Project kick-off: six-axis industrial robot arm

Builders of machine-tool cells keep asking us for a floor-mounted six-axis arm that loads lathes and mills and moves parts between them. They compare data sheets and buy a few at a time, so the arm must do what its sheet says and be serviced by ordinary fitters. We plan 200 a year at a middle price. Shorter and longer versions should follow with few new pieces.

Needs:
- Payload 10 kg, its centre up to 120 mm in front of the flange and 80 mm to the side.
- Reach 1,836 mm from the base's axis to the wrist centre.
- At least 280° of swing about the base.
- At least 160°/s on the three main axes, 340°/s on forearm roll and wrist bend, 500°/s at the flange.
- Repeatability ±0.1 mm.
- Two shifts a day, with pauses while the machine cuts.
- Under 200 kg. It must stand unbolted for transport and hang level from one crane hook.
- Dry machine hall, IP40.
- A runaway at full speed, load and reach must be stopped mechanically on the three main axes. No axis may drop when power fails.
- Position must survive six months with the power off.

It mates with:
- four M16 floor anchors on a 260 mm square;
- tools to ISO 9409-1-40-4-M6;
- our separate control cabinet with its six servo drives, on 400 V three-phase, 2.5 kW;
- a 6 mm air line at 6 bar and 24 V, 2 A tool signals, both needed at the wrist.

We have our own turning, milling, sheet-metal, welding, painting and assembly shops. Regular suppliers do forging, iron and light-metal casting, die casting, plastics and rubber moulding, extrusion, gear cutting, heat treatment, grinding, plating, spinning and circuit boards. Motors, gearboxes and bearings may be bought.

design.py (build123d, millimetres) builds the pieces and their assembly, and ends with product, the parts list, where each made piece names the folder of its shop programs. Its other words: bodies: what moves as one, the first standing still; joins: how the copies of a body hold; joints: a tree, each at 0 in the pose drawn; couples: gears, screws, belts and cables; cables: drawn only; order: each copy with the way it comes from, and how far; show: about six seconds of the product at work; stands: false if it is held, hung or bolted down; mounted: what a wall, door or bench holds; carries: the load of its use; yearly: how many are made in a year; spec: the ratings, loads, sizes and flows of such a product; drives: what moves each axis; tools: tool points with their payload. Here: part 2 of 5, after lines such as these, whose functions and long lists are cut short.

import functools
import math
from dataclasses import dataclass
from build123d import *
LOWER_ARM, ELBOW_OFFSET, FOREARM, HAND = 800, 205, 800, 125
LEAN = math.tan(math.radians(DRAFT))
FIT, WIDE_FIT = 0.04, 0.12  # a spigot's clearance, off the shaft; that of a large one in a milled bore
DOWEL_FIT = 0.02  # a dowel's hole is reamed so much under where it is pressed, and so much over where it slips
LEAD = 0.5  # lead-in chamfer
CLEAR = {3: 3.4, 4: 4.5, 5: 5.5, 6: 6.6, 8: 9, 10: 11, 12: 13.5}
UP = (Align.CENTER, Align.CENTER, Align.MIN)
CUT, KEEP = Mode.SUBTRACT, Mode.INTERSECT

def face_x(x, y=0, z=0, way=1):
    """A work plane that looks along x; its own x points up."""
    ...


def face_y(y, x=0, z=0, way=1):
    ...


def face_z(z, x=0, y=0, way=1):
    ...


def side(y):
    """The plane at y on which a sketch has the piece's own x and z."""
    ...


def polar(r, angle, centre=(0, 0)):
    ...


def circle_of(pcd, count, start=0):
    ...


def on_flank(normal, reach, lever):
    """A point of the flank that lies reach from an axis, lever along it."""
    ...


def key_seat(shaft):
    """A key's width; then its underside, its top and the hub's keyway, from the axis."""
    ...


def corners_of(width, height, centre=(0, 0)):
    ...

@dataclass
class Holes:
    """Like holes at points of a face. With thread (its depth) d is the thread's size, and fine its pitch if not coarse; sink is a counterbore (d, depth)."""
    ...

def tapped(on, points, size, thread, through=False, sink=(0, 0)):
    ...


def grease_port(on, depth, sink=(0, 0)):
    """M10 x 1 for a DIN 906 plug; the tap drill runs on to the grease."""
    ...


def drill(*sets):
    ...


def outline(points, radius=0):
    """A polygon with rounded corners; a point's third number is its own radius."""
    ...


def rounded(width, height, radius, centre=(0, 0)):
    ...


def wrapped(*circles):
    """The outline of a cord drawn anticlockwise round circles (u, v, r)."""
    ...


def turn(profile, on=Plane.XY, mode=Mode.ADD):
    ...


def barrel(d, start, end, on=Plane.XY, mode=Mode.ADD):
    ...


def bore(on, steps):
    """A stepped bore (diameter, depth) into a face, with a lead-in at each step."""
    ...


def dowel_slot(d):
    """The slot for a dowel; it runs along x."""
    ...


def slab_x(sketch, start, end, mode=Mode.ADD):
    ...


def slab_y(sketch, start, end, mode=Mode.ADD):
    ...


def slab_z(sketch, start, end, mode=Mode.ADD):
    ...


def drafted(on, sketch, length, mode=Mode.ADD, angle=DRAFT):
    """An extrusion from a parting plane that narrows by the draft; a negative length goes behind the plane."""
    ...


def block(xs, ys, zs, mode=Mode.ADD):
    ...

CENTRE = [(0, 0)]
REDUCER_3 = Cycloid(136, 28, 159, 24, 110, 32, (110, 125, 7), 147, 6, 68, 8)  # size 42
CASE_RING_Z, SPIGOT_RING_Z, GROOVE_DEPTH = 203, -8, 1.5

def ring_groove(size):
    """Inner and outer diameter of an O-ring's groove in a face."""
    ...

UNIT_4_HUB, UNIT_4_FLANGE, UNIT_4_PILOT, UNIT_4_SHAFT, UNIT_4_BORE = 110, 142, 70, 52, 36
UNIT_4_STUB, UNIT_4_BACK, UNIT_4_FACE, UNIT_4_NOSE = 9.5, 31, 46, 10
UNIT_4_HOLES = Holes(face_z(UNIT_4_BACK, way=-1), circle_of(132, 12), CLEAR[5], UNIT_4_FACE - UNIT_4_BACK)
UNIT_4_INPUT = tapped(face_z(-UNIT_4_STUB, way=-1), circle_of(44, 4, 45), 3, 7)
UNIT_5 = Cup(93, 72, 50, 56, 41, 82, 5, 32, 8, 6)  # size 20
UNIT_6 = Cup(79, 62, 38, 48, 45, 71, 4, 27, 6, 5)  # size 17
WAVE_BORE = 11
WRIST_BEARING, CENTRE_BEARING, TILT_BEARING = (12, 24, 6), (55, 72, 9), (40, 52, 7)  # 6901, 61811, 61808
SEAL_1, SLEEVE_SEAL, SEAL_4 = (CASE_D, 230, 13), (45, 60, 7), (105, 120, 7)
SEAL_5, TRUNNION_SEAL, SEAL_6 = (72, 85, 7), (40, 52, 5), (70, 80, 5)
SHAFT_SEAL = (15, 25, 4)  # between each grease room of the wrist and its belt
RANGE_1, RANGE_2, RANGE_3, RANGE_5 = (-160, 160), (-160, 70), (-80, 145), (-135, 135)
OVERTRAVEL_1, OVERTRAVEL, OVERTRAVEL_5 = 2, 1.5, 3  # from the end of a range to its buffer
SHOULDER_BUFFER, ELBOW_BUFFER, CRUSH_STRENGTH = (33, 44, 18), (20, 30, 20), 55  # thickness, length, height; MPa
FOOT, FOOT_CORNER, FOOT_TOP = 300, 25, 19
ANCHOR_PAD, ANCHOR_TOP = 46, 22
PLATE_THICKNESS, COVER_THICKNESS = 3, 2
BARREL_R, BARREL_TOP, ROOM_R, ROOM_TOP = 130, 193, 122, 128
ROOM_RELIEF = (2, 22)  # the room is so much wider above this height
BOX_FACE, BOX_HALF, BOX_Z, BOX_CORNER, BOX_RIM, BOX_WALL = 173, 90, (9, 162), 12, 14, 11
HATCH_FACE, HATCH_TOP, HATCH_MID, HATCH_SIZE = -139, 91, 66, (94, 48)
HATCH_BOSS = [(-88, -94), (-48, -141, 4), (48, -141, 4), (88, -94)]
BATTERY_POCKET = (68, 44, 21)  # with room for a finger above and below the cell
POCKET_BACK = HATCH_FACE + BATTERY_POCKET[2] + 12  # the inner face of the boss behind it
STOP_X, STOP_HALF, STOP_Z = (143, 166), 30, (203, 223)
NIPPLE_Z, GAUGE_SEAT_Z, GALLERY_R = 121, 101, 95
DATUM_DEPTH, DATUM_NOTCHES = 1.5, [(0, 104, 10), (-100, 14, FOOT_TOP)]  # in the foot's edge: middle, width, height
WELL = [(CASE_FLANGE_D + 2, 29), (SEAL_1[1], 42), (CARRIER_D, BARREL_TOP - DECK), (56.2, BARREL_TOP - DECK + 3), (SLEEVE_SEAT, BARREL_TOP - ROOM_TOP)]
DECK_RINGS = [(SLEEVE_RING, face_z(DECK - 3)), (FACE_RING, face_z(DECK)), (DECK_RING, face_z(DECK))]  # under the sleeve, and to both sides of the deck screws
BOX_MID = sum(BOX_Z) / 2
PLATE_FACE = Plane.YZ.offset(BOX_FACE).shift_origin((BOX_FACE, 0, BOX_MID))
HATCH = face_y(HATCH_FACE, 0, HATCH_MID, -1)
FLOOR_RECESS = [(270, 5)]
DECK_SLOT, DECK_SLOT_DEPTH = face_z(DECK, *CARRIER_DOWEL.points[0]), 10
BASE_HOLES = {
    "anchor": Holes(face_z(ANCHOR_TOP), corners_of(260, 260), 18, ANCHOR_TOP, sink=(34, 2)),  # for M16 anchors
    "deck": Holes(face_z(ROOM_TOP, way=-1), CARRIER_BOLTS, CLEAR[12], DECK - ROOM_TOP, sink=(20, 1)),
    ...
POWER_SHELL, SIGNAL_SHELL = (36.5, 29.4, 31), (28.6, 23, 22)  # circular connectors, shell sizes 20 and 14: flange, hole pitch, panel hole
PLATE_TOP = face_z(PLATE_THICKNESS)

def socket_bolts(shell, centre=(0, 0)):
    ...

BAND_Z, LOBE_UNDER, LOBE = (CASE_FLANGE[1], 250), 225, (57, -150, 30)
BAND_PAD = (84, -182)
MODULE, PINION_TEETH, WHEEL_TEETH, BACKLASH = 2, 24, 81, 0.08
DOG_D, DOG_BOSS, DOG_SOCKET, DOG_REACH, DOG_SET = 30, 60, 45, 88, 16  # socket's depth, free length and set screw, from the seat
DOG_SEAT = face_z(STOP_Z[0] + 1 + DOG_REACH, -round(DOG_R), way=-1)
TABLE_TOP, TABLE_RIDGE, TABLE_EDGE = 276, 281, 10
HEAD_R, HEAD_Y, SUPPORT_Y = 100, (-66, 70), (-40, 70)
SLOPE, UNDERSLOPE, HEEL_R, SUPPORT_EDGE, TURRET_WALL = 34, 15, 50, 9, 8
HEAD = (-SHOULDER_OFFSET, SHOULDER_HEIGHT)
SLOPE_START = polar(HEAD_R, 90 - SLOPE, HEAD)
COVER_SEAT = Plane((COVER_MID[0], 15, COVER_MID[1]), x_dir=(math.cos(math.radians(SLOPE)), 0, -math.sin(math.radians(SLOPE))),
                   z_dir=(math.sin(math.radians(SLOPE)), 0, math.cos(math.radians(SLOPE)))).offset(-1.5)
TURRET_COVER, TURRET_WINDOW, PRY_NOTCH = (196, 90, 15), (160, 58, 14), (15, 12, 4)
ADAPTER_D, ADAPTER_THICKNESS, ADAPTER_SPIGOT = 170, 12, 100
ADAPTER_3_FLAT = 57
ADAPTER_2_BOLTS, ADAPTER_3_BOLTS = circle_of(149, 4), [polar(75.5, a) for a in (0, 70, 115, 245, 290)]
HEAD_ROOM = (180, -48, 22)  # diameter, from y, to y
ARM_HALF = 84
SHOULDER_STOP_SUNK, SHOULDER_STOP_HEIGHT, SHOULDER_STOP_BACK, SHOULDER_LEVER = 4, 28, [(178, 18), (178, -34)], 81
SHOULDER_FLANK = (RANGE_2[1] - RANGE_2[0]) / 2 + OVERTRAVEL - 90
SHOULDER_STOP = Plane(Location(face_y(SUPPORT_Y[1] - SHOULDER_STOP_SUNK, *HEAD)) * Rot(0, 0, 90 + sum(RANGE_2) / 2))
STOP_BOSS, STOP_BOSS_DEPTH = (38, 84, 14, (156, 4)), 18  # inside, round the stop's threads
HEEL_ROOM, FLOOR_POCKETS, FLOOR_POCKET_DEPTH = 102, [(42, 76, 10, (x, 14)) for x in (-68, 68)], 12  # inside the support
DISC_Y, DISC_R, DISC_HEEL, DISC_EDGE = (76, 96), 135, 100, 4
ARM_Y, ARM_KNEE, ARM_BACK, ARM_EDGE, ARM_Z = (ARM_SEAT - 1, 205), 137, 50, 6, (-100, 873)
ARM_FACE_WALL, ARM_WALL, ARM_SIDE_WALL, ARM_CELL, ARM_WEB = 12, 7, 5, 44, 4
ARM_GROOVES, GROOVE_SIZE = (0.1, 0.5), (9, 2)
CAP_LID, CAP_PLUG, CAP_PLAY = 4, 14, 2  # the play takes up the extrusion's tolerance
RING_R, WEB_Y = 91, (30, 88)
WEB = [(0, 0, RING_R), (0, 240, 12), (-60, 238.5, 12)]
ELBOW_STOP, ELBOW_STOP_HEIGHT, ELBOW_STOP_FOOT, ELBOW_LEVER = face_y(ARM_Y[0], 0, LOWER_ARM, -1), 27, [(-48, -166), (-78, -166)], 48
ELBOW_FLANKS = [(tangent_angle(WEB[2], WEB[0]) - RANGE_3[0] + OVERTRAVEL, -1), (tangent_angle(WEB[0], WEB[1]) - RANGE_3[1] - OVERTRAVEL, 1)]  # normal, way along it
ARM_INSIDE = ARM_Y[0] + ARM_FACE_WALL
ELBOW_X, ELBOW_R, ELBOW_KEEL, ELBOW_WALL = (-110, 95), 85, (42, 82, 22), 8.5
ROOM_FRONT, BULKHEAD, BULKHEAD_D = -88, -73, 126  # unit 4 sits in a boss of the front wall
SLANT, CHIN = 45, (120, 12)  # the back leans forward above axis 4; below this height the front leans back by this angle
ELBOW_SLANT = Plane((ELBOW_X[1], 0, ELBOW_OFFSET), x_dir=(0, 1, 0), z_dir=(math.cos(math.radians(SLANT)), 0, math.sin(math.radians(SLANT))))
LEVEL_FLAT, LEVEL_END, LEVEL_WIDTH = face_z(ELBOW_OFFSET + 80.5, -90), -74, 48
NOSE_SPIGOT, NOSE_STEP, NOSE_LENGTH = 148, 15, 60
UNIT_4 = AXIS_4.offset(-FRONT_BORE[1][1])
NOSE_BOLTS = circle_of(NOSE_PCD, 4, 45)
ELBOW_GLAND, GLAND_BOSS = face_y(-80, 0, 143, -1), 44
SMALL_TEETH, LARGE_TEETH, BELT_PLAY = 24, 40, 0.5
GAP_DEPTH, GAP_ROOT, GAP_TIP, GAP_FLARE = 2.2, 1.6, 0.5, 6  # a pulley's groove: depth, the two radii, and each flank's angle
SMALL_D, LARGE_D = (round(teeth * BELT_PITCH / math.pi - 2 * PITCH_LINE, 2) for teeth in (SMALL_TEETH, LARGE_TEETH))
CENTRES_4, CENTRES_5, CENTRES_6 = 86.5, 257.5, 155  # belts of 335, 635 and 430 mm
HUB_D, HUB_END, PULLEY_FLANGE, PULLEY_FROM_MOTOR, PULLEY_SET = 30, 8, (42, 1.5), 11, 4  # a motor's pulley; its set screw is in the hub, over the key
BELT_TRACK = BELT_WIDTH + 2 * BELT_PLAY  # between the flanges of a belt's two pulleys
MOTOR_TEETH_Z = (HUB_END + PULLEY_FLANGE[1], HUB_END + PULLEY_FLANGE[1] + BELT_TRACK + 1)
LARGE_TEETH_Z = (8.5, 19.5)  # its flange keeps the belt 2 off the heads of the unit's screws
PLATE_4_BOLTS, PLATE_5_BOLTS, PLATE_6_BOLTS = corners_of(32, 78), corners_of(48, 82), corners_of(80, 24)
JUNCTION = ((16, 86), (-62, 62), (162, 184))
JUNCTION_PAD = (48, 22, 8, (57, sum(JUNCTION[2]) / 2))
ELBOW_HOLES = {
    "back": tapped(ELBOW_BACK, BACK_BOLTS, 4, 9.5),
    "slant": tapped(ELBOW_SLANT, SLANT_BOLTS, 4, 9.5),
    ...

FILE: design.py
NOSE_HOLES = Holes(face_z(NOSE_STEP), NOSE_BOLTS, CLEAR[3], NOSE_STEP)
# At the zero of axis 4 a gauge's two pins enter the undersides of nose ring and hub; dowels clock tube and wrist to the hub
NOSE_GAUGE = Holes(face_x(-83, 0, 7, -1), CENTRE, 4, 6, ream=True)
HUB_AT, HUB_LENGTH, HUB_FLANGE = UNIT_4.offset(UNIT_4_FACE), 58, 10
HUB_NECK, WEAR_SLEEVE, WEAR_SLEEVE_AT = 104.09, (104, SEAL_4[0], 16), 22  # the seal's hardened track is pressed on the neck
TUBE_D, TUBE_BORE, TUBE_PILOT, TUBE_SPIGOT, TUBE_BOLTS, TUBE_DOWEL = 100, 80, 82, 98, circle_of(90, 12, 15), circle_of(90, 1)
SLEEVE_4_AT = UNIT_4_NOSE + 3
HUB = [(31, SLEEVE_4_AT), (43.2, SLEEVE_4_AT), (43.2, UNIT_4_NOSE + 0.5), (UNIT_4_PILOT, UNIT_4_NOSE + 0.5), (UNIT_4_PILOT, 0, LEAD), (UNIT_4_FLANGE, 0, LEAD),
       (UNIT_4_FLANGE, HUB_FLANGE, LEAD), (108, HUB_FLANGE), (108, WEAR_SLEEVE_AT), (HUB_NECK, WEAR_SLEEVE_AT), (HUB_NECK, HUB_LENGTH, 1.5),
       (TUBE_PILOT - FIT, HUB_LENGTH), (TUBE_PILOT - FIT, HUB_LENGTH + 4, LEAD), (72, HUB_LENGTH + 4, LEAD), (72, 19), (31, 19, 2)]
HUB_HOLES = {
    "unit": tapped(face_z(0, way=-1), UNIT_4_HOLES.points, 5, HUB_FLANGE, True),
    "tube": Holes(face_z(0, way=-1), TUBE_BOLTS, CLEAR[5], HUB_LENGTH, sink=(9.5, 28)),
    "dowel": Holes(face_z(HUB_LENGTH), TUBE_DOWEL, 4 + DOWEL_FIT, 7, ream=True),
    "zero gauge": Holes(face_x(-HUB_NECK / 2, 0, HUB_LENGTH - 10, -1), CENTRE, 4, 6, ream=True),
}
SLEEVE_4 = [(29, 0, 1), (43, 0, LEAD), (43, 3), (34, 3), (34, 93, LEAD), (29, 93, 1)]

# ---------------------------------------------------------------- wrist, about the wrist centre
NOSE_R, BOX_X, WRIST_HALF, WRIST_CORNER = 62, (124, 319), 76, 12
WRIST_Y, SPLIT_Y, FORK_Y, SHELF_Y = 88, -60, (-69, 56), 74
WRIST_ROOM = ((131, 305), 62, 68)  # x from and to, far wall, half height
TUBE_PAD = (108, 28, 2)  # size, corner, height
TUBE_SEAT = [(TUBE_SPIGOT, 4), (72, BOX_X[1] + TUBE_PAD[2] - WRIST_ROOM[0][1])]
TUBE_LENGTH = FOREARM + HUB_AT.origin.X - HUB_LENGTH - (BOX_X[1] + TUBE_PAD[2] - TUBE_SEAT[0][1])
TUBE_RELIEF = (90, 24, 123)  # the wall is thinner behind the threads: diameter, and from and to from each end
TUBE = [(TUBE_BORE, 5), (TUBE_PILOT, 5), (TUBE_PILOT, 0, LEAD), (TUBE_D, 0, LEAD), (TUBE_D, TUBE_LENGTH - 4.5), (TUBE_SPIGOT - FIT, TUBE_LENGTH - 4.5),
        (TUBE_SPIGOT - FIT, TUBE_LENGTH, LEAD), (TUBE_BORE, TUBE_LENGTH, LEAD)]
TUBE_TAPS = [tapped(face, TUBE_BOLTS, 5, 12) for face in (face_z(0, way=-1), face_z(TUBE_LENGTH))]
TUBE_DOWELS = [Holes(taps.on, TUBE_DOWEL, 4 - DOWEL_FIT, 7, ream=True) for taps in TUBE_TAPS]
GROMMET_X, GROMMET_WIDTH, GROMMET_BORE = 320, 20, 20  # it grips the wrist's leads at the tube's far end, as the lead clip does in the elbow
TUBE_FACING = (101, 2)  # inside the rear wall, under the tube's screws
FRONT_WINDOW, FRONT_COVER = 100, (136, 108, 6)
FRONT_FACE = face_x(BOX_X[0], -2, 0, -1)
FRONT_COVER_HOLES = Holes(face_z(COVER_THICKNESS), corners_of(104, 92), CLEAR[3], COVER_THICKNESS)
CHEEK_BOLTS = [(x, z) for x in (137, 222, 305) for z in (-63, 63)]
CHEEK_DOWELS = [(200, 64), (265, -64)]
MOTOR_5 = Plane((CENTRES_5, SHELF_Y, 0), x_dir=(0, 0, 1), z_dir=(0, -1, 0))
MOTOR_6 = Plane((CENTRES_6, -SHELF_Y, 0), x_dir=(0, 0, -1), z_dir=(0, 1, 0))
WINDOW_5, WINDOW_6 = (67, 77, 6, (CENTRES_5, 5)), (47, 57, 6, (CENTRES_6, -5))
COVER_DEPTH, COVER_CROWN, COVER_WALL, COVER_PAD = 22, 40, 2.5, 2
COVER_PADS = [(45, 37, 8, (65, 0)), (22, 72, 5, (187, 0))]
FORK_POSTS, BOX_POSTS = [(56, 0), (76, 0)], [(187, -28), (187, 28)]
COVER_POSTS = [face_y(-y, *point, -1) for y, points in ((WRIST_Y, FORK_POSTS), (SHELF_Y, BOX_POSTS)) for point in points]  # where each ends
WELL_D, WELL_WALL = 7.6, 1.8  # a screw's well in its post, at its floor
UNIT_5_AT, UNIT_6_AT = face_y(32), face_x(-103)
# Pockets under the covers lighten the fork: where they start
BOX_POCKET, CHEEK_POCKET, SHELF_POCKET = (53, 21), (42, 14), ((98, 104, 9, (249, 0)), 9)
FORK_RECESS = [(66, -60), (117, -66), (117, 66), (66, 60)], 5  # in the thick cheek's inner face
# The stop of axis 5: a sleeved pin in the thick cheek runs in a curved slot of the tilt body
BUMPER_D, BUMPER_HEIGHT, BUMPER_STUD, BUMPER_R, STOP_SLOT = 12, 9, (8, 12), 56, (13, 8)
UNIT_5_SEAT = UNIT_5_AT.offset(UNIT_5.seat)
CHEEK_BORE_5 = [(UNIT_5.flange + 1, WRIST_Y - UNIT_5_SEAT.origin.Y), (UNIT_5.body, WRIST_Y - FORK_Y[1])]
TRUNNION_FLANGE = (70, 8)
CHEEK_BORE_6 = [(TRUNNION_FLANGE[0] + 1, TRUNNION_FLANGE[1]), (TILT_BEARING[0] + 2, WRIST_Y + FORK_Y[0])]
TRUNNION_AT = side(TRUNNION_FLANGE[1] - WRIST_Y)
TRUNNION_HOLES = Holes(face_z(TRUNNION_FLANGE[1]), circle_of(57, 6, 30), CLEAR[4], TRUNNION_FLANGE[1], sink=(8, 4))
MANIFOLD_AT, MANIFOLD_PLATE, MANIFOLD, MANIFOLD_EDGE = face_z(WRIST_HALF, 256, 2), (80, 104, 4), (37, 88, 35), 8
MANIFOLD_BOLTS = [(0, -28), (0, 28)]
MANIFOLD_PLATE_HOLES = {
    "rim": Holes(PLATE_TOP, corners_of(67, 91), CLEAR[4], PLATE_THICKNESS),
    "block": Holes(face_z(0, way=-1), MANIFOLD_BOLTS, CLEAR[4], PLATE_THICKNESS),
    "inlet": Holes(PLATE_TOP, CENTRE, 15, PLATE_THICKNESS),
}
MANIFOLD_HOLES = {
    "plate": tapped(face_z(0, way=-1), MANIFOLD_BOLTS, 4, 9),
    "inlet": Holes(face_z(0, way=-1), CENTRE, 6, 18, 8),
    "outlet": Holes(face_x(-MANIFOLD[0] / 2, 0, 15, -1), CENTRE, 6, MANIFOLD[0] / 2 + 8, 8),
}
TOOL_SOCKET = face_z(WRIST_HALF, 195, 32)
ROOF = WRIST_HALF - WRIST_ROOM[2]
BOX_HOLES = {
    "tube": Holes(face_x(WRIST_ROOM[0][1] + TUBE_FACING[1], way=-1), TUBE_BOLTS, CLEAR[5], 10),
    "tube dowel": Holes(face_x(BOX_X[1] + TUBE_PAD[2] - TUBE_SEAT[0][1]), TUBE_DOWEL, 4 + DOWEL_FIT, 10, ream=True),
    "cheek": tapped(side(SPLIT_Y), CHEEK_BOLTS, 5, 13),
    "dowel": Holes(side(SPLIT_Y), CHEEK_DOWELS, 5 - DOWEL_FIT, 9, ream=True),
    "unit": tapped(UNIT_5_SEAT, UNIT_5.bolts, 5, 8, True),
    "plate": tapped(Plane(MOTOR_5.origin, x_dir=MOTOR_5.x_dir, z_dir=-MOTOR_5.z_dir), PLATE_5_BOLTS, 5, SHELF_Y - WRIST_ROOM[1], True),
    "fork post": tapped(face_y(WRIST_Y), FORK_POSTS, 4, 10),
    "box post": tapped(face_y(SHELF_Y), BOX_POSTS, 4, SHELF_Y - WRIST_ROOM[1], True),
    "front": tapped(FRONT_FACE, FRONT_COVER_HOLES.points, 3, WRIST_ROOM[0][0] - BOX_X[0], True),
    "bumper": tapped(side(FORK_Y[1]), [(BUMPER_R, 0)], BUMPER_STUD[0], BUMPER_STUD[1] + 2),
    "manifold": tapped(MANIFOLD_AT, MANIFOLD_PLATE_HOLES["rim"].points, 4, 9),
    "manifold ways": Holes(MANIFOLD_AT, [*CENTRE, *MANIFOLD_BOLTS], 15, ROOF),
    "socket": tapped(TOOL_SOCKET, socket_bolts(SIGNAL_SHELL), 3, 7),
    "socket way": Holes(TOOL_SOCKET, CENTRE, SIGNAL_SHELL[2], ROOF),
}
CHEEK_WALL = SHELF_Y + SPLIT_Y
CHEEK_HOLES = {
    "box": Holes(side(-SHELF_Y), CHEEK_BOLTS, CLEAR[5], CHEEK_WALL),
    "dowel": Holes(side(-SHELF_Y), CHEEK_DOWELS, 5 + DOWEL_FIT, CHEEK_WALL, ream=True),
    "trunnion": tapped(TRUNNION_AT, TRUNNION_HOLES.points, 4, 11, True),
    "plate": tapped(Plane(MOTOR_6.origin, x_dir=MOTOR_6.x_dir, z_dir=-MOTOR_6.z_dir), PLATE_6_BOLTS, 5, CHEEK_WALL, True),
    "fork post": tapped(side(-WRIST_Y), FORK_POSTS, 4, 10),
    "box post": tapped(side(-SHELF_Y), BOX_POSTS, 4, CHEEK_WALL, True),
}
TILT_DISC, TILT_BARREL, TILT_NECK, TILT_NOSE = (136, 20, 54), (114, -67, -14), 92, (124, -83)  # diameter, from, to
GROOVE_END, TILT_LUG, TILT_LUG_Z = -45, (24, 31, 2, (-39, 38)), (20, 64)  # a level on the lug's milled top sets the zero of axis 5
TILT_FAR = [(SEAL_5[1], 8), (76, 20), (UNIT_5.output, TILT_DISC[2] - UNIT_5_AT.origin.Y)]
TILT_NEAR = [(TILT_BEARING[1] - 0.02, 13), (48, 91)]  # the bearing is pressed in here, and floats on the trunnion
TILT_FRONT = [(80, 29), (36, 66)]
TILT_ROOM = [(0, -47), (96, -47, 4), (96, -25, 3), (74, -21), (74, 17, 4), (0, 17)]  # the cored gear room, along axis 5
TILT_FACE = face_x(TILT_NOSE[1], way=-1)
HOUSING_D, HOUSING_LENGTH = 104, 34
HOUSING = [(72, -3, LEAD), (TILT_FRONT[0][0] - FIT, -3, LEAD), (TILT_FRONT[0][0] - FIT, 0), (HOUSING_D, 0, LEAD), (HOUSING_D, HOUSING_LENGTH - 10), (HOUSING_D - 2, HOUSING_LENGTH),
           (SEAL_6[1], HOUSING_LENGTH, LEAD), (SEAL_6[1], HOUSING_LENGTH - SEAL_6[2]), (72, HOUSING_LENGTH - SEAL_6[2])]
HOUSING_HOLES = Holes(face_z(HOUSING_LENGTH), circle_of(91.5, 6, 30), CLEAR[4], HOUSING_LENGTH, sink=(7.5, 7))
HOUSING_GAUGE = Holes(face_z(HOUSING_LENGTH), circle_of(91.5, 1), 4, 6, ream=True)  # in line with the flange's pin hole at the zero of axis 6
TILT_HOLES = {
    "output": Holes(side(TILT_BARREL[1] + TILT_NEAR[1][1]), UNIT_5.output_holes.points, CLEAR[6], 8),
    "unit": tapped(TILT_FACE.offset(-TILT_FRONT[0][1]), UNIT_6.bolts, 4, 9.5),
    "housing": tapped(TILT_FACE, HOUSING_HOLES.points, 4, 9.5),
    "fill": grease_port(face_z(TILT_BARREL[0] / 2, 0, -35), 10, (16, 1)),
    "outlet": grease_port(face_z(-TILT_BARREL[0] / 2, 0, -35, -1), 10, (16, 1)),
}
BEARING_BORE, BEARING_WIDTH = WRIST_BEARING[1:]
JOURNAL, SLIP_JOURNAL = WRIST_BEARING[0] + 0.005, WRIST_BEARING[0] - 0.01  # k5 and g5
LIP, COLLAR = (20.5, 1.5), SHAFT_SEAL[0]  # a carrier's bearing shoulder; a shaft's collar, on which the seal runs
# Bearing carriers: z = 0 on the unit's flange or the cheek
CARRIER_5_END, CARRIER_6_END, TRUNNION_ENDS = 24, 34, (-49, 14)
SEAL_SEAT_5, SEAL_SEAT_CROSS = 7.5, -43.5  # the shoulders behind the shaft seals
TRUNNION_SEAT = (TILT_BEARING[0] - 0.01, -26, -11)  # for bearing and seal: diameter, from, to
CARRIER_5 = [(BEARING_BORE, SEAL_SEAT_5), (SHAFT_SEAL[1], SEAL_SEAT_5), (SHAFT_SEAL[1], 3.5, 0.3), (UNIT_5.pilot, 3.5), (UNIT_5.pilot, 0, LEAD), (UNIT_5.flange, 0, LEAD),
             (UNIT_5.flange, 17, LEAD), (34, 17), (34, CARRIER_5_END, LEAD), (LIP[0], CARRIER_5_END), (LIP[0], CARRIER_5_END - LIP[1]), (BEARING_BORE, CARRIER_5_END - LIP[1])]
CARRIER_6 = [(BEARING_BORE, 7.5, LEAD), (UNIT_6.pilot, 7.5), (UNIT_6.pilot, 0, LEAD), (UNIT_6.flange, 0, LEAD), (UNIT_6.flange, 11, LEAD), (TILT_FRONT[1][0] - FIT, 11),
             (TILT_FRONT[1][0] - FIT, CARRIER_6_END, LEAD), (LIP[0], CARRIER_6_END), (LIP[0], CARRIER_6_END - LIP[1]), (BEARING_BORE, CARRIER_6_END - LIP[1])]
TRUNNION = [(BEARING_BORE, SEAL_SEAT_CROSS), (SHAFT_SEAL[1], SEAL_SEAT_CROSS), (SHAFT_SEAL[1], TRUNNION_ENDS[0], 0.3), (34, TRUNNION_ENDS[0], LEAD),
            (34, -26), (TRUNNION_SEAT[0], TRUNNION_SEAT[1], 1), TRUNNION_SEAT[::2], (CHEEK_BORE_6[1][0] - FIT, -11, 0.3),
            (CHEEK_BORE_6[1][0] - FIT, 0), (TRUNNION_FLANGE[0], 0, LEAD), (*TRUNNION_FLANGE, LEAD), (34, TRUNNION_FLANGE[1]), (34, TRUNNION_ENDS[1], LEAD),
            (LIP[0], TRUNNION_ENDS[1]), (LIP[0], TRUNNION_ENDS[1] - LIP[1]), (BEARING_BORE, TRUNNION_ENDS[1] - LIP[1])]
CARRIER_5_AT, CARRIER_6_AT = UNIT_5_AT.offset(UNIT_5.back), UNIT_6_AT.offset(UNIT_6.back)
CARRIER_5_HOLES = Holes(face_z(17), UNIT_5.bolts, CLEAR[5], 17, sink=(9, 5.5))
# Grease inlet and outlet of unit 5 lie clear of pulley and belt; a channel in the carrier's seat leads from each past the unit's pilot.
GREASE_PCD, GREASE_ANGLE, GREASE_CHANNEL = 66, 120, (14, 6, 6)  # channel: between its ends' centres, width, depth
CARRIER_5_PORTS = tapped(face_z(17), circle_of(GREASE_PCD, 2, GREASE_ANGLE), 5, 17 - GREASE_CHANNEL[2], True)
CARRIER_6_HOLES = Holes(face_z(0, way=-1), UNIT_6.bolts, CLEAR[4], 11)
# Where each stack of bearings begins, at its circlip
STACK_5, STACK_6, STACK_CROSS = CARRIER_5_END - LIP[1] - 2 * BEARING_WIDTH, CARRIER_6_END - LIP[1] - 2 * BEARING_WIDTH, -41
SPACER_LENGTH = TRUNNION_ENDS[1] - LIP[1] - STACK_CROSS - 2 * BEARING_WIDTH
SPACER = [(12.03, 0, 0.3), (15.5, 0, 0.3), (15.5, SPACER_LENGTH, 0.3), (12.03, SPACER_LENGTH, 0.3)]  # between the cross shaft's inner rings
MITRE_MODULE, MITRE_TEETH, MITRE_FRONT, MITRE_BACK, MITRE_BORE, MITRE_HUB = 1.5, 20, 11.4, 30, 10, 25  # from the apex
SHIM_THICKNESS = 2.5
SHIM = [(MITRE_BORE + 0.2, 0), (15.5, 0), (15.5, SHIM_THICKNESS), (MITRE_BORE + 0.2, SHIM_THICKNESS)]
WRIST_TEETH_Z = (2, 2 + BELT_TRACK)
WRIST_PULLEY_END, WRIST_PULLEY_HUB = WRIST_TEETH_Z[1] + PULLEY_FLANGE[1], 10  # its end washer lies in a recess
PULLEY_COLLAR = 14.5  # it bears on the bearing's inner ring; the keyway runs out through it
WRIST_PULLEY = [(WAVE_BORE, 0, 0.3), (PULLEY_COLLAR, 0), (PULLEY_COLLAR, WRIST_TEETH_Z[0]), (SMALL_D, WRIST_TEETH_Z[0]), (SMALL_D, WRIST_TEETH_Z[1]), (PULLEY_FLANGE[0], WRIST_TEETH_Z[1]),
                (PULLEY_FLANGE[0], WRIST_PULLEY_END), (18, WRIST_PULLEY_END, 0.3), (18, WRIST_PULLEY_HUB), (WAVE_BORE, WRIST_PULLEY_HUB)]
BELT_Y = CARRIER_5_AT.origin.Y + CARRIER_5_END - LIP[1] + WRIST_TEETH_Z[0] + BELT_PLAY
LARGE_PULLEY = [(UNIT_4_BORE, 0), (UNIT_4_SHAFT, 0), (UNIT_4_SHAFT, -2, 0.3), (57, -2, 0.3), (57, LARGE_TEETH_Z[0] - PULLEY_FLANGE[1]), (68, LARGE_TEETH_Z[0] - PULLEY_FLANGE[1]),
                (68, LARGE_TEETH_Z[0]), (LARGE_D, LARGE_TEETH_Z[0]), (LARGE_D, LARGE_TEETH_Z[1]), (UNIT_4_BORE, LARGE_TEETH_Z[1], LEAD)]
LARGE_PULLEY_HOLES = Holes(face_z(LARGE_TEETH_Z[1]), UNIT_4_INPUT.points, CLEAR[3], LARGE_TEETH_Z[1], sink=(6, 4.5))


def pulley_set_hole(hole):
    return tapped(face_x(HUB_D / 2, 0, PULLEY_SET), CENTRE, 4, round((HUB_D - hole) / 2 + 1), True)


def pulley_profile(hole):
    (start, end), flange = MOTOR_TEETH_Z, PULLEY_FLANGE[0]
    return [(hole, 0, 0.3), (HUB_D, 0, 0.3), (HUB_D, HUB_END), (flange, HUB_END), (flange, start), (SMALL_D, start), (SMALL_D, end), (hole, end, 0.3)]


def groove_flank(d):
    """One side of a belt groove along x, from the rim inward: the ends of the tip's radius, the flank's foot, and the floor."""
    root, tip = d / 2 - GAP_DEPTH + GAP_ROOT, d / 2 - GAP_TIP
    angle = GAP_FLARE + math.degrees(math.asin((GAP_ROOT + GAP_TIP - root * math.sin(math.radians(GAP_FLARE))) / tip))
    return polar(d / 2, angle), polar(GAP_TIP, GAP_FLARE - 90, polar(tip, angle)), polar(GAP_ROOT, GAP_FLARE + 90, (root, 0)), (d / 2 - GAP_DEPTH, 0)


def stepped(start, *steps):
    """A solid shaft's profile from (diameter, end) steps, with a lead-in on each that faces an end."""
    profile = [(0, start)]
    for k, (d, end) in enumerate(steps):
        before, after = steps[k - 1][0] if k else 0, steps[k + 1][0] if k + 1 < len(steps) else 0
        profile += [(d, start, 0.3)[:2 + (before < d)], (d, end, 0.3)[:2 + (after < d)]]
        start = end
    return [*profile, (0, start)]


def end_holes(profile):
    return [tapped(face, CENTRE, 3, 7) for face in (face_z(profile[0][1], way=-1), face_z(profile[-1][1]))]


# Wrist shafts: z = 0 where the collar meets the first bearing; keys as (shaft, length, middle)
END_WASHER, END_GAP = (17, 2), 0.3  # at each end it clamps a keyed hub to collar or bearings; the shaft ends so far inside the hub
WAVE_SEAT, GEAR_SEAT = WAVE_BORE - 0.02, MITRE_BORE - 0.02
CROSS_SPAN, COLLAR_5, CROSS_COLLAR = SPACER_LENGTH + 2 * BEARING_WIDTH, -8.5, -6.5
SHAFT_5 = stepped(-24.2, (WAVE_SEAT, COLLAR_5), (COLLAR, 0), (JOURNAL, 11.8), (WAVE_SEAT, 2 * BEARING_WIDTH + WRIST_PULLEY_HUB - END_GAP))
SHAFT_6 = stepped(-34.2, (WAVE_SEAT, -18.5), (COLLAR, 0), (JOURNAL, 11.8), (GEAR_SEAT, 32.8))
CROSS_SHAFT = stepped(-27.3, (GEAR_SEAT, CROSS_COLLAR), (COLLAR, 0), (JOURNAL, CROSS_SPAN - 0.2), (WAVE_SEAT, CROSS_SPAN + WRIST_PULLEY_HUB - END_GAP))
WAVE_KEY, PULLEY_KEY, MITRE_KEY = (WAVE_BORE, 12), (WAVE_BORE, 8), (MITRE_BORE, 12)
SHAFT_5_KEYS, SHAFT_6_KEYS = [(*WAVE_KEY, -16.5), (*PULLEY_KEY, 16.5)], [(*WAVE_KEY, -26.5), (*MITRE_KEY, 23)]
CROSS_KEYS = [(*MITRE_KEY, -17.5), (*PULLEY_KEY, CROSS_SPAN + 4.5)]
# Tool flange to ISO 9409-1-40-4-M6, with its one pin hole; z = 0 on the output of unit 6
OUTPUT_6 = face_x(UNIT_6_AT.origin.X, way=-1)
FLANGE_BACK, FLANGE_FACE = 8, HAND + UNIT_6_AT.origin.X
FLANGE_ADAPTER = [(14, 0), (UNIT_6.output, 0), (UNIT_6.output, -1.5, 0.3), (68, -1.5, LEAD), (68, FLANGE_BACK, LEAD), (14, FLANGE_BACK, 0.3)]
FLANGE = [(0, FLANGE_BACK - 3), (14 - FIT, FLANGE_BACK - 3, LEAD), (14 - FIT, FLANGE_BACK), (SEAL_6[0], FLANGE_BACK, 1), (SEAL_6[0], FLANGE_FACE - 6, 0.3), (49.98, FLANGE_FACE - 6),
          (49.98, FLANGE_FACE, LEAD), (25, FLANGE_FACE, 1), (25, FLANGE_FACE - 6), (0, FLANGE_FACE - 6)]
FLANGE_BOLTS = circle_of(59, 6, 30)
FLANGE_ADAPTER_HOLES = {
    "output": Holes(face_z(FLANGE_BACK), UNIT_6.output_holes.points, CLEAR[5], FLANGE_BACK, sink=(9, 5.2)),
    "flange": tapped(face_z(FLANGE_BACK), FLANGE_BOLTS, 4, FLANGE_BACK + 1.5, True),
}
FLANGE_HOLES = {
    "adapter": Holes(face_z(FLANGE_FACE - 6), FLANGE_BOLTS, CLEAR[4], FLANGE_FACE - 6 - FLANGE_BACK, sink=(7.5, 4.2)),
    "tool": tapped(face_z(FLANGE_FACE), circle_of(40, 4, 45), 6, FLANGE_FACE - FLANGE_BACK, True),
    "pin": Holes(face_z(FLANGE_FACE), circle_of(40, 1), 6, 10, ream=True),
}


# ---------------------------------------------------------------- outer bodies and the rooms in them
def box_section(inset=0):
    """The connector box, seen along x about its middle."""
    low, high = BOX_Z[0] + inset - BOX_MID, BOX_Z[1] - inset - BOX_MID
    wide, narrow = BOX_HALF - inset, BOX_HALF - inset - (high - low) * LEAN
    return outline([(-wide, low), (wide, low), (narrow, high), (-narrow, high)], BOX_CORNER)


@functools.cache
def base_skin():
    with BuildPart() as skin:
        drafted(face_z(FOOT_TOP), rounded(FOOT, FOOT, FOOT_CORNER), -FOOT_TOP)
        turn([(0, FOOT_TOP), (2 * (BARREL_R + (BARREL_TOP - FOOT_TOP) * LEAN), FOOT_TOP), (2 * BARREL_R, BARREL_TOP), (0, BARREL_TOP)])
        fillet(skin.edges().filter_by(GeomType.CIRCLE).sort_by(SortBy.RADIUS)[-1], 4)
        extrude(PLATE_FACE * box_section(), -100)
        inner, outer = FOOT / 2 - ANCHOR_PAD, FOOT / 2 - 0.5
        for i, j in corners_of(2, 2):
            pad = outline([(i * inner, j * inner), (i * outer, j * inner), (i * outer, j * outer, FOOT_CORNER - 0.5), (i * inner, j * outer)], 4)
            drafted(face_z(FOOT_TOP), pad, ANCHOR_TOP - FOOT_TOP)
        drafted(face_z(FOOT_TOP), outline(HATCH_BOSS), HATCH_TOP - FOOT_TOP)
        drafted(face_z(BOX_Z[1]), rounded(48, 2 * STOP_HALF + 2, 3, (STOP_X[1] - 23, 0)), STOP_Z[0] - BOX_Z[1])
        turn([(0, BARREL_TOP), (2 * BARREL_R + 6, BARREL_TOP), (2 * BARREL_R + 8, STOP_Z[1]), (0, STOP_Z[1])], mode=CUT)
    return skin.part


@functools.cache
def base_room():
    with BuildPart() as room:
        wide, sill = 2 * (ROOM_R + ROOM_RELIEF[0]), ROOM_RELIEF[1]
        turn([(0, -10), (2 * ROOM_R, -10), (2 * ROOM_R, sill - 4), (wide, sill), (wide, ROOM_TOP), (0, ROOM_TOP)])
        fillet(room.edges().sort_by(Axis.Z)[-1], 4)
        extrude(PLATE_FACE.offset(10) * box_section(BOX_RIM), -48)
        slab_x(rounded(2 * (BOX_HALF - BOX_WALL), 101, 14, (0, 76.5)), 60, BOX_FACE - 20)
        slab_y(rounded(84, BATTERY_POCKET[1] + 14, 8, (0, HATCH_MID)), -130, POCKET_BACK, CUT)  # behind the battery pocket
        slab_y(rounded(22, 40, 8, (0, NIPPLE_Z + 10)), -130, 14 - GALLERY_R, CUT)  # round the grease gallery
    return room.part


def table_outline():
    return wrapped((0, 0, BARREL_R), (-LOBE[0], *LOBE[1:]), LOBE)


@functools.cache
def band_skin():
    with BuildPart() as skin:
        drafted(face_z(LOBE_UNDER), table_outline(), BAND_Z[1] - LOBE_UNDER)
        drafted(face_z(LOBE_UNDER), rounded(BAND_PAD[0], 10, 1, (0, BAND_PAD[1] + 5)), BAND_Z[1] - LOBE_UNDER)
        turn([(0, BAND_Z[0]), (2 * (BARREL_R - (LOBE_UNDER - BAND_Z[0]) * LEAN), BAND_Z[0]), (2 * BARREL_R, LOBE_UNDER), (0, LOBE_UNDER)])
    return skin.part


def support_outline(inset=0):
    """Head and support from the side: the slope and the underside touch the head, and the heel runs past the table's rim."""
    top, under = polar(HEAD_R - inset, 90 - SLOPE, HEAD), polar(HEAD_R - inset, 270 - UNDERSLOPE, HEAD)
    heel, throat = BARREL_R + 20, inset - 106
    low = BAND_Z[1] if not inset else TABLE_TOP
    with BuildSketch() as sketch:
        with BuildLine():
            ThreePointArc(top, polar(HEAD_R - inset, 160, HEAD), under)
            Polyline(under, (throat, under[1] - (throat - under[0]) * math.tan(math.radians(UNDERSLOPE))), (throat, low - 5 * (not inset)), (heel, low - 5 * (not inset)),
                     (heel, top[1] - (heel - top[0]) * math.tan(math.radians(SLOPE))), top)
        make_face()
        fillet(sketch.vertices().sort_by_distance((throat, 300, 0))[0], 10)
    return sketch.sketch


def support_half(reach):
    """The support on one side of the parting plane, with its domed heel and rounded edge."""
    way = math.copysign(1, reach)
    normal = Vector(COVER_SEAT.z_dir.X, way * LEAN, COVER_SEAT.z_dir.Z)
    with BuildPart() as heel:
        slab_z(wrapped((0, 0, BARREL_R), (-400, 0, BARREL_R)), BAND_Z[1], 800)
        split(bisect_by=Plane((SLOPE_START[0], 0, SLOPE_START[1]), z_dir=normal), keep=Keep.BOTTOM)
        fillet(heel.faces().filter_by(lambda f: f.normal_at().dot(normal) > 0.99).edges(), HEEL_R)
        block((SLOPE_START[0] + 30 * (way > 0), 200), sorted((0, reach)), (0, 800), KEEP)
        flank = heel.faces().sort_by(Axis.Y)[-1 if way > 0 else 0]
        fillet([e for e in flank.edges() if e.center().Z > BAND_Z[1] + 1 and e.center().X > SLOPE_START[0] + 31], SUPPORT_EDGE)
    with BuildPart() as half:
        drafted(side(0), support_outline(), -reach)
        block((-90, 200), (-100, 100), (0, 800), CUT)
        block((-200, 200), (-100, 100), (0, BAND_Z[1]), CUT)
        block((SLOPE_START[0] + 30 * (way > 0), 200), (-100, 100), (400, 800), CUT)
        with BuildPart(mode=Mode.PRIVATE) as rear:
            add(heel.part)
            block((-200, -90), (-100, 100), (0, 400), CUT)
        add(rear.part)
    return half.part


@functools.cache
def turret_skin():
    with BuildPart() as skin:
        slab_z(table_outline(), BAND_Z[1], TABLE_RIDGE + 5)
        slab_x(outline([(-200, 0), (200, 0), (200, TABLE_RIDGE - 200 * LEAN), (0, TABLE_RIDGE), (-200, TABLE_RIDGE - 200 * LEAN)]), -200, 200, KEEP)
        fillet([e for e in skin.edges() if e.bounding_box().min.Z > TABLE_TOP - 5 and abs(e.center().Y) > 1], TABLE_EDGE)
        add(support_half(SUPPORT_Y[0]))
        add(support_half(SUPPORT_Y[1]))
        with BuildPart(mode=Mode.PRIVATE) as head:
            turn([(0, 0), (2 * HEAD_R - 0.1, 0), *[(2 * (HEAD_R + y * LEAN), -y) for y in (SUPPORT_Y[0], HEAD_Y[0])], (0, -HEAD_Y[0])], face_y(0, *HEAD, -1))
            fillet(head.edges().sort_by(Axis.Y)[0], 7)
        add(head.part)
        barrel(DOG_BOSS, -DOG_SOCKET, 0, DOG_SEAT)
    return skin.part

@functools.cache
def turret_room():
    with BuildPart() as room:
        slab_y(support_outline(TURRET_WALL + 2), SUPPORT_Y[0] + TURRET_WALL, SUPPORT_Y[1] - TURRET_WALL - 2)
        block((HEEL_ROOM, 200), (-100, 100), (0, 800), CUT)
        block((-400, -165), (-100, 100), (0, 800), CUT)
        block((-400, 200), (-100, 100), (462, 800), CUT)
        barrel(2 * HEAD_R + 2, -100, 100, face_y(0, *HEAD), CUT)
        extrude(SHOULDER_STOP * rounded(*STOP_BOSS), -STOP_BOSS_DEPTH, mode=CUT)
        barrel(DOG_BOSS, -2 * DOG_SOCKET, 0, DOG_SEAT, CUT)
        for pocket in FLOOR_POCKETS:
            drafted(face_z(TABLE_TOP), rounded(*pocket), -FLOOR_POCKET_DEPTH, angle=10)
        extrude(COVER_SEAT.offset(-12) * rounded(*TURRET_WINDOW), 20)
    return room.part


@functools.cache
def head_room():
    """The grease room of axis 2; bosses keep the adapter's screw holes blind."""
    with BuildPart() as room:
        barrel(*HEAD_ROOM, face_y(0, *HEAD))
        with BuildSketch(face_y(HEAD_ROOM[1], *HEAD)):
            with PolarLocations(HEAD_ROOM[0] / 2, len(ADAPTER_2_BOLTS)):
                SlotOverall(51, 20)
        extrude(amount=10, mode=CUT)
    return room.part


def elbow_section(inset=0):
    y, z, r = ELBOW_KEEL
    return wrapped((0, ELBOW_OFFSET, ELBOW_R - inset), (-y, z, r - inset), (y, z, r - inset))


@functools.cache
def elbow_skin():
    with BuildPart() as skin:
        for reach in ELBOW_X:
            drafted(Plane.YZ, elbow_section(), reach)
        split(bisect_by=ELBOW_SLANT, keep=Keep.BOTTOM)
        split(bisect_by=Plane((ELBOW_X[0], 0, CHIN[0]), z_dir=(-1, 0, -math.tan(math.radians(CHIN[1])))), keep=Keep.BOTTOM)
        with BuildPart(mode=Mode.PRIVATE) as web:
            slab_y(wrapped(*WEB), *WEB_Y)
            slab_z(outline([(-100, WEB_Y[0] + 100 * LEAN), (0, WEB_Y[0]), (100, WEB_Y[0] + 100 * LEAN), (100, 100), (-100, 100)]), -100, 300, KEEP)
        add(web.part)
        barrel(GLAND_BOSS, -16, 0, ELBOW_GLAND)
    return skin.part


@functools.cache
def elbow_room():
    with BuildPart() as room:
        slab_x(elbow_section(ELBOW_WALL), ROOM_FRONT, ELBOW_X[1] + 10)
        barrel(BULKHEAD_D, ROOM_FRONT, BULKHEAD, face_x(0, 0, ELBOW_OFFSET), CUT)
        slab_x(rounded(LEVEL_WIDTH, ELBOW_R, 0, (0, ELBOW_OFFSET + ELBOW_R / 2)), ROOM_FRONT, BULKHEAD, CUT)  # round the hoist ring's thread
        barrel(REDUCER_3.flange, *WEB_Y, face_y(0), CUT)
        with Locations(*ELBOW_HOLES["back"].places(15), *ELBOW_HOLES["slant"].places(15)):
            Cylinder(7, 17, align=UP, mode=CUT)
        post = ELBOW_HOLES["plate"].on.origin.X - ROOM_FRONT
        with Locations(*ELBOW_HOLES["plate"].places(post)):
            Cylinder(7, post, align=UP, mode=CUT)
        slab_y(rounded(*JUNCTION_PAD), JUNCTION[1][1], ELBOW_R, CUT)
    return room.part


def wrist_outline(inset=0):
    """Fork and box from the side."""
    x, z, r = BOX_X[1] - WRIST_CORNER, WRIST_HALF - WRIST_CORNER, WRIST_CORNER - inset
    return wrapped((0, 0, NOSE_R - inset), (BOX_X[0], inset - WRIST_HALF, 0), (x, -z, r), (x, z, r), (BOX_X[0], WRIST_HALF - inset, 0))


def box_outline():
    return outline([(BOX_X[0], -WRIST_HALF), (BOX_X[1], -WRIST_HALF, WRIST_CORNER), (BOX_X[1], WRIST_HALF, WRIST_CORNER), (BOX_X[0], WRIST_HALF)])


def shelf_outline():
    """The sunk floor in each side of the box, on which the motor plates slide."""
    return rounded(BOX_X[1] - BOX_X[0] - 8, 2 * WRIST_HALF - 10, 9, (sum(BOX_X) / 2 - 1, 0))


def fork_pockets(start):
    """Above and below the rib that takes the cover's screws."""
    end, rim = BOX_X[0] - 4, 7
    heights = [NOSE_R - rim + (WRIST_HALF - NOSE_R) * x / BOX_X[0] for x in (start, end)]
    return [outline([(start, way * 10), (end, way * 10), (end, way * heights[1]), (start, way * heights[0])], 9) for way in (1, -1)]


def stop_slot():
    swing = RANGE_5[1] + OVERTRAVEL_5 - math.degrees((STOP_SLOT[0] - BUMPER_D) / 2 / BUMPER_R)
    with BuildSketch() as sketch:
        with BuildLine(mode=Mode.PRIVATE):
            path = CenterArc((0, 0), BUMPER_R, -swing, 2 * swing)
        SlotArc(path, STOP_SLOT[0])
    return sketch.sketch


@functools.cache
def wrist_skin():
    with BuildPart() as skin:
        slab_y(box_outline(), SPLIT_Y, FORK_Y[1])
        slab_y(wrist_outline(), FORK_Y[1], WRIST_Y)
        slab_x(rounded(TUBE_PAD[0], TUBE_PAD[0], TUBE_PAD[1]), BOX_X[1], BOX_X[1] + TUBE_PAD[2])
    return skin.part


@functools.cache
def wrist_room():
    (front, rear), far, half = WRIST_ROOM
    with BuildPart() as room:
        slab_y(rounded(rear - front, 2 * half, 4, ((front + rear) / 2, 0)), SPLIT_Y - 10, far)
        for x, z in CHEEK_BOLTS + CHEEK_DOWELS:
            slab_y(rounded(15, 24, 6, (x, z + math.copysign(6, z))), SPLIT_Y - 10, SPLIT_Y + 20, CUT)
        for x, y in MANIFOLD_PLATE_HOLES["rim"].points:
            barrel(12, -ROOF - 4, 0, MANIFOLD_AT.shift_origin(MANIFOLD_AT.from_local_coords((x, y))), CUT)
        barrel(FRONT_WINDOW, -10, 10, face_x(BOX_X[0]))
        slab_y(outline(FORK_RECESS[0], 10), FORK_Y[1] - 10, FORK_Y[1] + FORK_RECESS[1])
    return room.part


@functools.cache
def tilt_skin():
    with BuildPart() as skin:
        barrel(TILT_NOSE[0], TILT_NOSE[1], -24, face_x(0))
        turn([(0, -24), (TILT_NOSE[0], -24), (TILT_BARREL[0] - 4, 0), (0, 0)], face_x(0))
        barrel(TILT_BARREL[0], TILT_BARREL[1], TILT_DISC[1], face_y(0))
        barrel(TILT_DISC[0], TILT_DISC[1] - 2, TILT_DISC[2], face_y(0))
        block((-100, 100), (TILT_DISC[2], 100), (-100, 100), CUT)
        drafted(face_z(TILT_LUG_Z[0]), rounded(*TILT_LUG), TILT_LUG_Z[1] - TILT_LUG_Z[0])
        # The groove for the tool's leads runs round the back and out on top and underneath.
        middle, width, flare = (TILT_DISC[1] + TILT_BARREL[2]) / 2, TILT_DISC[1] - TILT_BARREL[2], 3
        floor, rim = TILT_NECK / 2, TILT_NECK / 2 + 30
        trough = outline([(middle - width / 2 - flare, rim), (middle - width / 2, floor, 5), (middle + width / 2, floor, 5), (middle + width / 2 + flare, rim)])
        with BuildPart(mode=CUT):
            revolve(Plane.YZ * trough, Axis.Y, 180)
            with BuildPart() as run_out:
                slab_x(trough, GROOVE_END, 0)
                end = outline([(middle, rim), (middle, floor), (middle + width / 2, floor, 5), (middle + width / 2 + flare, rim)])
                revolve(Plane.YZ.offset(GROOVE_END) * end, Axis((GROOVE_END, middle, 0), (0, 0, 1)), 180)
                mirror(run_out.part, Plane.XY)
    return skin.part


def cover_body(wall=0):
    """A wrist cover's crowned body, or with wall the room inside it."""
    grow = COVER_CROWN - math.sqrt(COVER_CROWN ** 2 - (COVER_CROWN - COVER_DEPTH) ** 2) - wall
    half, crest = WRIST_HALF + grow, wall - WRIST_Y - COVER_DEPTH
    with BuildPart() as body:
        slab_y(wrapped((0, 0, NOSE_R + grow), (BOX_X[0], -half, 0), (BOX_X[1] - wall, -half, 0), (BOX_X[1] - wall, half, 0), (BOX_X[0], half, 0)), crest, crest + COVER_CROWN + 10)
        fillet(body.faces().sort_by(Axis.Y)[0].edges().sort_by(Axis.X)[:-1], COVER_CROWN - wall)
        split(bisect_by=Plane((BOX_X[1] - wall - 0.5, -WRIST_Y, 0), z_dir=(1, -0.015, 0)), keep=Keep.BOTTOM)
        fillet(body.faces().sort_by(Axis.X)[-1].edges().sort_by(Axis.Y)[:-1], WRIST_CORNER - wall)
        split(bisect_by=side(-WRIST_Y), keep=Keep.TOP)
    return body.part


def arm_outline():
    """The extrusion's outside, with two grooves along each sloping flank."""
    knee, back = Vector(ARM_HALF, ARM_KNEE), Vector(ARM_BACK, ARM_Y[1])
    along = (back - knee).normalized()
    inward, (width, depth) = Vector(-along.Y, along.X), GROOVE_SIZE
    half = [Vector(ARM_HALF - ARM_EDGE, ARM_Y[0]), Vector(ARM_HALF, ARM_Y[0] + ARM_EDGE), knee]
    for part in ARM_GROOVES:
        start = knee + (back - knee) * part - along * width / 2
        half += [start, start + (along + inward) * depth, start + along * (width - depth) + inward * depth, start + along * width]
    half = [(round(p.X, 2), round(p.Y, 2)) for p in [*half, back]]
    return half + [(-x, y) for x, y in reversed(half)]


def arm_cells():
    middle = rounded(2 * ARM_CELL, ARM_Y[1] - ARM_WALL - ARM_INSIDE, 4, (0, (ARM_Y[1] - ARM_WALL + ARM_INSIDE) / 2))
    inner, outer = ARM_CELL + ARM_WEB, ARM_HALF - ARM_SIDE_WALL
    return [middle, *[outline([(way * inner, ARM_INSIDE), (way * outer, ARM_INSIDE), (way * outer, ARM_KNEE - 3), (way * inner, ARM_Y[1] - 10)], 3) for way in (1, -1)]]


def cap_outline():
    points = arm_outline()
    return outline([p for p in points if p[1] in (*ARM_Y, ARM_Y[0] + ARM_EDGE, ARM_KNEE)])


def cap_plug():
    """It bears on the cell's outer wall, against which its screws draw it."""
    return rounded(2 * ARM_CELL - CAP_PLAY, ARM_Y[1] - ARM_WALL - ARM_INSIDE - CAP_PLAY, 6, (0, (ARM_Y[1] - ARM_WALL + ARM_INSIDE + CAP_PLAY) / 2))


def shoulder_stop_outline():
    reach = ARM_HALF + SHOULDER_BUFFER[0]
    x, y = on_flank(-SHOULDER_FLANK, reach, SHOULDER_LEVER + SHOULDER_BUFFER[1] / 2 + 4)
    return outline([(reach / math.cos(math.radians(SHOULDER_FLANK)), 0), (x, y), *SHOULDER_STOP_BACK, (x, -y)], 6)


def shoulder_stop_pocket():
    with BuildSketch() as sketch:
        add(shoulder_stop_outline())
        offset(amount=WIDE_FIT / 2)
    return sketch.sketch


def elbow_stop_outline():
    reach = RING_R + ELBOW_BUFFER[0]
    ends = [on_flank(normal, reach, way * (ELBOW_LEVER + ELBOW_BUFFER[1] / 2 + 2)) for normal, way in ELBOW_FLANKS]
    ridge = on_flank(ELBOW_FLANKS[1][0], reach, reach * math.tan(math.radians(ELBOW_FLANKS[0][0] - ELBOW_FLANKS[1][0]) / 2))
    return outline([ends[0], ridge, ends[1], *ELBOW_STOP_FOOT], 1.5)


def disc_outline():
    """Its long sides meet the shoulder's buffers; the shorter heel passes them."""
    top, heel = math.sqrt(DISC_R ** 2 - ARM_HALF ** 2), -math.sqrt(DISC_HEEL ** 2 - ARM_HALF ** 2)
    with BuildSketch() as sketch:
        with BuildLine():
            Line((ARM_HALF, heel), (ARM_HALF, top))
            ThreePointArc((ARM_HALF, top), (0, DISC_R), (-ARM_HALF, top))
            Line((-ARM_HALF, top), (-ARM_HALF, heel))
            ThreePointArc((-ARM_HALF, heel), (0, -DISC_HEEL), (ARM_HALF, heel))
        make_face()
    return sketch.sketch


def adapter_3_outline(grow=0):
    with BuildSketch() as sketch:
        Circle(ADAPTER_D / 2 + grow)
        with Locations((-ADAPTER_3_FLAT - grow, 0)):
            Rectangle(50, ADAPTER_D, align=(Align.MAX, Align.CENTER), mode=CUT)
        fillet(sketch.vertices().group_by(Axis.X)[0], 11 + grow)
    return sketch.sketch


def tooth_flank(module, teeth, backlash):
    """(radius, half angle) along an involute flank of 20 degrees, from root to tip."""
    pitch, pressure = module * teeth / 2, math.radians(20)
    base, root, tip = pitch * math.cos(pressure), pitch - 1.25 * module, pitch + module
    involute = lambda r: math.tan(a := math.acos(min(base / r, 1))) - a
    half = (math.pi * module / 2 - backlash) / (2 * pitch) + involute(pitch)
    return [(r, math.degrees(half - involute(r))) for r in (root + (tip - root) * k / 6 for k in range(7))]


def gear_outline(module, teeth, backlash=BACKLASH):
    flank, step = tooth_flank(module, teeth, backlash), 360 / teeth
    with BuildLine() as tooth:
        rise = Spline(*[polar(r, -a) for r, a in flank])
        fall = Spline(*[polar(r, a) for r, a in reversed(flank)])
        RadiusArc(rise @ 1, fall @ 0, -flank[-1][0])
        RadiusArc(fall @ 1, polar(flank[0][0], step - flank[0][1]), -flank[0][0])
    return Face(Wire([edge.rotate(Axis.Z, k * step) for k in range(teeth) for edge in tooth.edges()]))


def belt_grooves(d, teeth, start, end):
    rim, tip, foot, floor = groove_flank(d)
    with BuildSketch() as gap:
        with BuildLine():
            RadiusArc(rim, tip, GAP_TIP)
            Line(tip, foot)
            RadiusArc(foot, floor, -GAP_ROOT)
            Polyline(rim, (d / 2 + 1, rim[1]), (d / 2 + 1, 0))
            mirror(about=Plane.XZ)
        make_face()
    with BuildSketch() as gaps:
        with PolarLocations(0, teeth):
            add(gap.sketch)
    slab_z(gaps.sketch, start, end, CUT)


def keyway(shaft, start, end):
    width, *_, floor = key_seat(shaft)
    block((0, floor), (-width / 2, width / 2), (start, end), CUT)


def groove(inner, outer, start, end, on=Plane.XY):
    turn([(inner, start), (outer, start), (outer, end), (inner, end)], on, CUT)


def face_groove(size, on):
    groove(*ring_groove(size), -GROOVE_DEPTH, 0, on)


def spigot_groove(size, z):
    groove(size[0] + 0.2, size[0] + 10, z - 2, z + 2)


def turned(profile, *holes):
    with BuildPart() as piece:
        turn(profile)
        drill(*holes)
    return piece.part


def plate(sketch, thickness, *holes):
    with BuildPart() as piece:
        slab_z(sketch, 0, thickness)
        drill(*holes)
    return piece.part


# ---------------------------------------------------------------- made pieces: base
def datum_notches():
    return [rounded(width, 2 * height + 12 * (height == FOOT_TOP), 5.5, (x, 0)) for x, width, height in DATUM_NOTCHES]


def make_base():
    with BuildPart() as base:
        add(base_skin())
        add(base_room(), mode=CUT)
        bore(face_z(BARREL_TOP), WELL)
        for size, on in DECK_RINGS:
            face_groove(size, on)
        bore(face_z(0, way=-1), FLOOR_RECESS)
        block((-70, 70), (-160, HATCH_FACE), (HATCH_MID - HATCH_SIZE[1] / 2 - 1, HATCH_TOP), CUT)
        extrude(HATCH * rounded(*BATTERY_POCKET[:2], 5.5), -BATTERY_POCKET[2], mode=CUT)
        for notch in datum_notches():
            slab_y(notch, -160, DATUM_DEPTH - FOOT / 2, CUT)
        extrude(DECK_SLOT * dowel_slot(8), -DECK_SLOT_DEPTH, mode=CUT)
        drill(*BASE_HOLES.values())
    return base.part
